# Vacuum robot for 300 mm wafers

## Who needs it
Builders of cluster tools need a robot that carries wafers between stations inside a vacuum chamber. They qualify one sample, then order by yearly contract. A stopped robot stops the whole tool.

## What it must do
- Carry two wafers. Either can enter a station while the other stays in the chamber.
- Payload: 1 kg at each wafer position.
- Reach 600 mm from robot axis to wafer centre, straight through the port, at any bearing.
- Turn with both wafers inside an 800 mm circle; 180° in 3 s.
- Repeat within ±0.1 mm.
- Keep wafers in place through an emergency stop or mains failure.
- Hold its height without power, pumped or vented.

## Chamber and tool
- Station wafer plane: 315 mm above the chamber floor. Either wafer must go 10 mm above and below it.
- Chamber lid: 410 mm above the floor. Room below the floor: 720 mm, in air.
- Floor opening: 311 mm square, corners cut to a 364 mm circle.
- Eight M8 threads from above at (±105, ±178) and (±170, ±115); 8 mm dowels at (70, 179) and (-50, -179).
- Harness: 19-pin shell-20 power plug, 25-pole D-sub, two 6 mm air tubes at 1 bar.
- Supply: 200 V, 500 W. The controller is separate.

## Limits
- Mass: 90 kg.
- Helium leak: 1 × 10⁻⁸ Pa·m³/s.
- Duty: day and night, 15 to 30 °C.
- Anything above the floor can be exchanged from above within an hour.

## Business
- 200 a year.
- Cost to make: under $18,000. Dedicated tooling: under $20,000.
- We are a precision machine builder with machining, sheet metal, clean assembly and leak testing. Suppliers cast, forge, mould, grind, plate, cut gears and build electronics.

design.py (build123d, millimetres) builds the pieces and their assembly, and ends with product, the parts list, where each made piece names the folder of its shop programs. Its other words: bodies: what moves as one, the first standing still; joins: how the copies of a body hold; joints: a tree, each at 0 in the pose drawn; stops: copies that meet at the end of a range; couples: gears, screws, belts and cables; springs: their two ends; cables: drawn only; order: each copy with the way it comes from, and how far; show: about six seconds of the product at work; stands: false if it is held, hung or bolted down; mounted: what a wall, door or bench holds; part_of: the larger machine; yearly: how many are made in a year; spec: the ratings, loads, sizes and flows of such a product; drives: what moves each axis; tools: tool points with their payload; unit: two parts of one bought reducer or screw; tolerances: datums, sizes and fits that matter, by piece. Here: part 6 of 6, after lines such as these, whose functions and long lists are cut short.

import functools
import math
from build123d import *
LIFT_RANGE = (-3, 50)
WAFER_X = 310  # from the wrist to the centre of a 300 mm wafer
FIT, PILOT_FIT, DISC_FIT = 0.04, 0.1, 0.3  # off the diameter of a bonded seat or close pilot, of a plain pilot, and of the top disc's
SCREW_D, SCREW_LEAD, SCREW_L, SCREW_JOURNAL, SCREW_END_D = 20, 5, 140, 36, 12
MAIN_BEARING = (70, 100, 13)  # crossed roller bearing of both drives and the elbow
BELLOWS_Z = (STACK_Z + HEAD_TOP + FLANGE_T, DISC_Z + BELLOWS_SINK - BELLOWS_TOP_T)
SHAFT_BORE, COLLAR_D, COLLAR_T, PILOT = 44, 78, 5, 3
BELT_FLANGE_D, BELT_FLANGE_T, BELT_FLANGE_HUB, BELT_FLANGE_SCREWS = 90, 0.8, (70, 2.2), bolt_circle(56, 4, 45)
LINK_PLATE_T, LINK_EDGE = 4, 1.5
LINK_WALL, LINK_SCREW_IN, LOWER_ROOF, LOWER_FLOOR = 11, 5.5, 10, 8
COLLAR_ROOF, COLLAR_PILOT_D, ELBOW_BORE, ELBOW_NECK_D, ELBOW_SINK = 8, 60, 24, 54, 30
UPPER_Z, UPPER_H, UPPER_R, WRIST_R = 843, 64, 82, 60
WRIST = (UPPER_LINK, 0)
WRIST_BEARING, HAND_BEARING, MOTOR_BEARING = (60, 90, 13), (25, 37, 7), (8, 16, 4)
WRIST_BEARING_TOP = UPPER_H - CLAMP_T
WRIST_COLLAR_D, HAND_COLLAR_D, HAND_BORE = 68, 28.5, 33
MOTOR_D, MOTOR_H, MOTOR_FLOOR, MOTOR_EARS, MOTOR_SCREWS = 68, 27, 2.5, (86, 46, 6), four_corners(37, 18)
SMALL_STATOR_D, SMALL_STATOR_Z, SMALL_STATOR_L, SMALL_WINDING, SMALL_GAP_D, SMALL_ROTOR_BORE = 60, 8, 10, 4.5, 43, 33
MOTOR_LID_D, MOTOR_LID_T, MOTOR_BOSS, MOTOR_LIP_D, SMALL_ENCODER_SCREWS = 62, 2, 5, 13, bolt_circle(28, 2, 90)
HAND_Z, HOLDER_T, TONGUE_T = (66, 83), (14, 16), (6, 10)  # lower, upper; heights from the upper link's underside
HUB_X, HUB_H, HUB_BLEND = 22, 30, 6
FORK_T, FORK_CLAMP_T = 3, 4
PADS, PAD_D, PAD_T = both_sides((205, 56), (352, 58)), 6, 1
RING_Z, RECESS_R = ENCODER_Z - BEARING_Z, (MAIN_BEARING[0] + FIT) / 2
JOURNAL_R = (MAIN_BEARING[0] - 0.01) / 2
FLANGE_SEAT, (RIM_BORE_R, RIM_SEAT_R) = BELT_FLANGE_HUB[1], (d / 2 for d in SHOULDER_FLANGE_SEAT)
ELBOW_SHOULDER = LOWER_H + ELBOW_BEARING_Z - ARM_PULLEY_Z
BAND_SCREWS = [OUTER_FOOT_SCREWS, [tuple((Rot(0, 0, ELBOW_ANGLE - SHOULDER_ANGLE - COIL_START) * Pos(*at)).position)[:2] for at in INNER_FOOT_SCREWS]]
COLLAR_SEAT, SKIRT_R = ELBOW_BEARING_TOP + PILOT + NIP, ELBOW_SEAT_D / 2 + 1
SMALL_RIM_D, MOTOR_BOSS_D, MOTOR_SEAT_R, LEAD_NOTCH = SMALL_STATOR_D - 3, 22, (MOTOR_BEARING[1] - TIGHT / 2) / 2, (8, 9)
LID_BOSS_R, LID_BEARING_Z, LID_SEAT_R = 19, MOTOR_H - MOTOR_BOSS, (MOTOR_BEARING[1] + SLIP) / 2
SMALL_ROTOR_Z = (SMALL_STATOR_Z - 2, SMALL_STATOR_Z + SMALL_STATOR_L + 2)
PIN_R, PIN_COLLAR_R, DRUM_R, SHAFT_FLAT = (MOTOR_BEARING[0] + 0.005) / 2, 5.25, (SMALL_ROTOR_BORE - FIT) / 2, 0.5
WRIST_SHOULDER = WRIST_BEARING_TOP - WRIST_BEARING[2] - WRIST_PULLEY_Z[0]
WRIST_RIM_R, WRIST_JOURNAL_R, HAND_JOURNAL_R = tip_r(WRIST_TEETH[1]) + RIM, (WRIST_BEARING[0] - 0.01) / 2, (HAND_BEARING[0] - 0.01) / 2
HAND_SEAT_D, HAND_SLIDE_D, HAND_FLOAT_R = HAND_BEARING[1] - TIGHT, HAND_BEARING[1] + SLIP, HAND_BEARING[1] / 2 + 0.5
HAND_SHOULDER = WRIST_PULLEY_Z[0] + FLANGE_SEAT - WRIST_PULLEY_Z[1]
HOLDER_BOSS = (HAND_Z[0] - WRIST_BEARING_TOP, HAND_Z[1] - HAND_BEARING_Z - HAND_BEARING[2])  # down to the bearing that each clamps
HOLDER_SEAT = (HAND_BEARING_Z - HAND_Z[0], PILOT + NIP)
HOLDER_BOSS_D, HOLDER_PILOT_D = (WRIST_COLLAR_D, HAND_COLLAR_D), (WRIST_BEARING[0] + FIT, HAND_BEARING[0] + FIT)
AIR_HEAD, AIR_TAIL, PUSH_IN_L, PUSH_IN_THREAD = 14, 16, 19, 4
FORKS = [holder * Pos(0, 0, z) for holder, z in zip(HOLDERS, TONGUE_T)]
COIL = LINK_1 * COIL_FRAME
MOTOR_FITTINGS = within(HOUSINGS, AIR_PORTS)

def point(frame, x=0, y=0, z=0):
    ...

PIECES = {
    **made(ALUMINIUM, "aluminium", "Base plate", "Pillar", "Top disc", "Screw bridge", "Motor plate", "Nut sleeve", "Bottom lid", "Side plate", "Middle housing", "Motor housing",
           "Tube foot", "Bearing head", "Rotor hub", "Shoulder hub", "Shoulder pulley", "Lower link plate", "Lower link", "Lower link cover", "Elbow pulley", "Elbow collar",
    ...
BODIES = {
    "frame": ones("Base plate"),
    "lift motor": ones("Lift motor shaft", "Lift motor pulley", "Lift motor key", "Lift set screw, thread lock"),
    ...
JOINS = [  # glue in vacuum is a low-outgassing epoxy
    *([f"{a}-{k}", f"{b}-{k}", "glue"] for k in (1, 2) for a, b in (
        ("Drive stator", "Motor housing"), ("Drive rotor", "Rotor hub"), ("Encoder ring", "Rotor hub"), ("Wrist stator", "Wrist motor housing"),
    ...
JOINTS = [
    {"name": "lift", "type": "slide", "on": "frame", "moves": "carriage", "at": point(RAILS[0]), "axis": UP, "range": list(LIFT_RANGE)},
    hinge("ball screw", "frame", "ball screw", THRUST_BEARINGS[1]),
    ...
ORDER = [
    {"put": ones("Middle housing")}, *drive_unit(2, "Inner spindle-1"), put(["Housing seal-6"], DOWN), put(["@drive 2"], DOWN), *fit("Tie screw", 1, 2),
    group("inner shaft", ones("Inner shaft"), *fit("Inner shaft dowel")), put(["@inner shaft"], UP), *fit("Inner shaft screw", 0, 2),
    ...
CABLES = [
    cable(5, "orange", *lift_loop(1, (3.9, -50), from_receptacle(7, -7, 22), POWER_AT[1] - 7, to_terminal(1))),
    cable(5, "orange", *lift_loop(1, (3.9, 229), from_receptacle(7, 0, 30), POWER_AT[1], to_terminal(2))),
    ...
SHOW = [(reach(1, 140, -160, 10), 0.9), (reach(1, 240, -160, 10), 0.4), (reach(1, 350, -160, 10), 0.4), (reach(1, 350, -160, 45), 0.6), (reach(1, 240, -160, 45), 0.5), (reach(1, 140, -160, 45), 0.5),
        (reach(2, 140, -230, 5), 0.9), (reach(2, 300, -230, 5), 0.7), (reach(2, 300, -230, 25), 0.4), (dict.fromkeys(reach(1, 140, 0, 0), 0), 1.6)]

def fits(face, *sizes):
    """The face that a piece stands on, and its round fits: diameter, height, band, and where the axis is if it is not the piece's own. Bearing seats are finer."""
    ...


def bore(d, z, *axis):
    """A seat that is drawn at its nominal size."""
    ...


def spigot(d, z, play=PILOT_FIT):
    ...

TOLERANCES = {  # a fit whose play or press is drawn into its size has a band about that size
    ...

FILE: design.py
    "Elbow pulley": fits((COLLAR_D / 2 - 2, 0, ELBOW_SHOULDER), (2 * JOURNAL_R, ELBOW_SHOULDER + MAIN_BEARING[2] / 2, "js6")),
    "Elbow collar": fits((0, COLLAR_PILOT_D, 0), (2 * RECESS_R, COLLAR_SEAT - 1, "JS7"), spigot(COLLAR_PILOT_D, 1)),
    "Upper link plate": fits((0, COLLAR_PILOT_D, 0), (COLLAR_PILOT_D, LINK_PLATE_T / 2, "H9")),
    "Upper link": fits((2 - UPPER_R, 0, LINK_PLATE_T), bore(WRIST_BEARING[1], WRIST_BEARING_TOP - WRIST_BEARING[2] / 2, WRIST)),
    "Wrist motor housing": fits((0, MOTOR_D / 2 - 1, MOTOR_H), (2 * MOTOR_SEAT_R, MOTOR_BOSS - 2, "JS6"), (SMALL_STATOR_D, SMALL_STATOR_Z + 5, "H8"), (MOTOR_LID_D, MOTOR_H - 1, "H8")),
    "Wrist motor lid": fits((LID_BOSS_R, 0, MOTOR_H), (2 * LID_SEAT_R, MOTOR_H - 2, "JS7"), spigot(MOTOR_LID_D, MOTOR_H - 1, FIT)),
    "Wrist motor shaft": fits((PIN_COLLAR_R - 0.5, 0, MOTOR_BOSS), (2 * PIN_R, MOTOR_BOSS - 2, "js6"), (2 * PIN_R, LID_BEARING_Z + 2, "js6"), spigot(SMALL_ROTOR_BORE, sum(SMALL_ROTOR_Z) / 2, FIT)),

    "Lower wrist pulley": fits((WRIST_COLLAR_D / 2 - 2, 0, WRIST_SHOULDER), (2 * WRIST_JOURNAL_R, WRIST_SHOULDER + WRIST_BEARING[2] / 2, "js6"),
                               (HAND_SEAT_D, FLANGE_SEAT + HAND_BEARING[2] / 2, "JS6"), (BELT_FLANGE_HUB[0], FLANGE_SEAT / 2, "H9")),
    "Upper wrist pulley": fits((HAND_COLLAR_D / 2 - 1, 0, HAND_SHOULDER), (2 * HAND_JOURNAL_R, HAND_SHOULDER + HAND_BEARING[2] / 2, "js6"), (BELT_FLANGE_HUB[0], FLANGE_SEAT / 2, "H9")),
    "Belt flange": fits((BELT_FLANGE_D / 2 - 4, 0, 0), spigot(BELT_FLANGE_HUB[0], FLANGE_SEAT / 2)),
    "Hand spacer": fits((HAND_COLLAR_D / 2 - 1, 0, 0), (HAND_BEARING[0] + PILOT_FIT, HAND_BEARING[2], "H9")),
    "Lower holder": fits((WRIST_COLLAR_D / 2 - 2, 0, -HOLDER_BOSS[0]), (HOLDER_PILOT_D[0], HOLDER_SEAT[0] - 1, "JS7"), (HAND_SLIDE_D, HOLDER_SEAT[0] + HAND_BEARING[2] / 2, "JS7")),
    "Upper holder": fits((HAND_COLLAR_D / 2 - 0.5, 0, -HOLDER_BOSS[1]), (HOLDER_PILOT_D[1], 0, "JS7")),
}

product = {
    "name": "Vacuum wafer transfer robot with two forks",
    "yearly": 200,
    "part_of": "vacuum transfer chamber of a wafer cluster tool",
    "pieces": PIECES,
    "bodies": BODIES,
    "joins": JOINS,
    "joints": JOINTS,
    # Shoulder and elbow meet their rubber stops just past the controller's limits; no cable passes a wrist, and those have no stop.
    "stops": [{"joint": "lift", "at": LIFT_RANGE[0], "between": ["Nut sleeve-1", "Buffer-1"]}, {"joint": "lift", "at": LIFT_RANGE[1], "between": ["Bearing head-1", "Buffer-3"]}],
    "couples": [
        {"follows": "ball screw", "drive": "lift", "ratio": -360 / SCREW_LEAD, "between": ["Ball screw-1", "Ball nut-1"], "unit": True},
        {"follows": "lift motor", "drive": "ball screw", "between": ["Lift motor pulley-1", "Ball screw pulley-1"], "belt": "Lift belt-1"},
        {"follows": "inner shaft", "drive": "elbow", "between": ["Shoulder pulley-1", "Elbow pulley-1"], "belt": "Elbow belt-1"},
        {"follows": "idler", "drive": "elbow", "between": ["Idler roller-1", "Elbow pulley-1"], "belt": "Elbow belt-1", "crossed": True},
        {"follows": "lower wrist motor", "drive": "lower wrist", "between": ["Wrist motor pulley-1", "Lower wrist pulley-1"], "belt": "Wrist belt-1"},
        {"follows": "upper wrist motor", "drive": "upper wrist", "between": ["Wrist motor pulley-2", "Upper wrist pulley-1"], "belt": "Wrist belt-2"},
    ],
    "springs": [
        {"copy": "Bellows-1", "from": ["carriage", [0, 0, BELLOWS_Z[0]]], "to": ["frame", [0, 0, BELLOWS_Z[1]]]},  # a seal that stretches, and under vacuum lifts 960 N
        {"copy": "Coil band-1", **{end: [body, point(COIL, *screws[0], LOWER_FLOOR)] for end, body, screws in zip(("from", "to"), ("lower link", "upper link"), BAND_SCREWS)}},  # at most 0.4 N m
    ],
    "drives": [
        {"joint": "lift", "by": ["Lift motor-1", "Lift motor shaft-1"], "rated": 1350, "peak": 3000, "speed": 100, "brake": True},
        {"joint": "shoulder", "by": ["Drive stator-1", "Drive rotor-1"], "rated": 9, "peak": 20, "speed": 210},
        {"joint": "elbow", "by": ["Drive stator-2", "Drive rotor-2"], "rated": 4.4, "peak": 10, "speed": 360, "with": "shoulder"},
        {"joint": "lower wrist", "by": ["Wrist stator-1", "Wrist rotor-1"], "rated": 1.45, "peak": 4, "speed": 360},
        {"joint": "upper wrist", "by": ["Wrist stator-2", "Wrist rotor-2"], "rated": 1.45, "peak": 4, "speed": 360},
    ],
    "tools": [{"on": f"Fork-{k}", "at": point(place, WAFER_X, 0, FORK_T + PAD_T), "payload_kg": 1} for k, place in enumerate(FORKS, 1)],
    "tolerances": TOLERANCES,
    "cables": CABLES,
    "order": ORDER,
    "show": [{"move": move, "seconds": seconds} for move, seconds in SHOW],
    "stands": False,
    "mounted": ["Mounting plate-1"],
    "spec": {"grams": 79000, "size": [None, None, UPPER_Z + HAND_Z[1] + HUB_H], "volts": 200, "watts": 500,
             "flows": [{"of": "air", "bar": 1, "in": point(MOTOR_FITTINGS[a], z=PUSH_IN_L - 2), "out": point(MOTOR_FITTINGS[b], z=PUSH_IN_L - 2), "bore": 2} for a, b in ((0, 1), (3, 2))]},
}
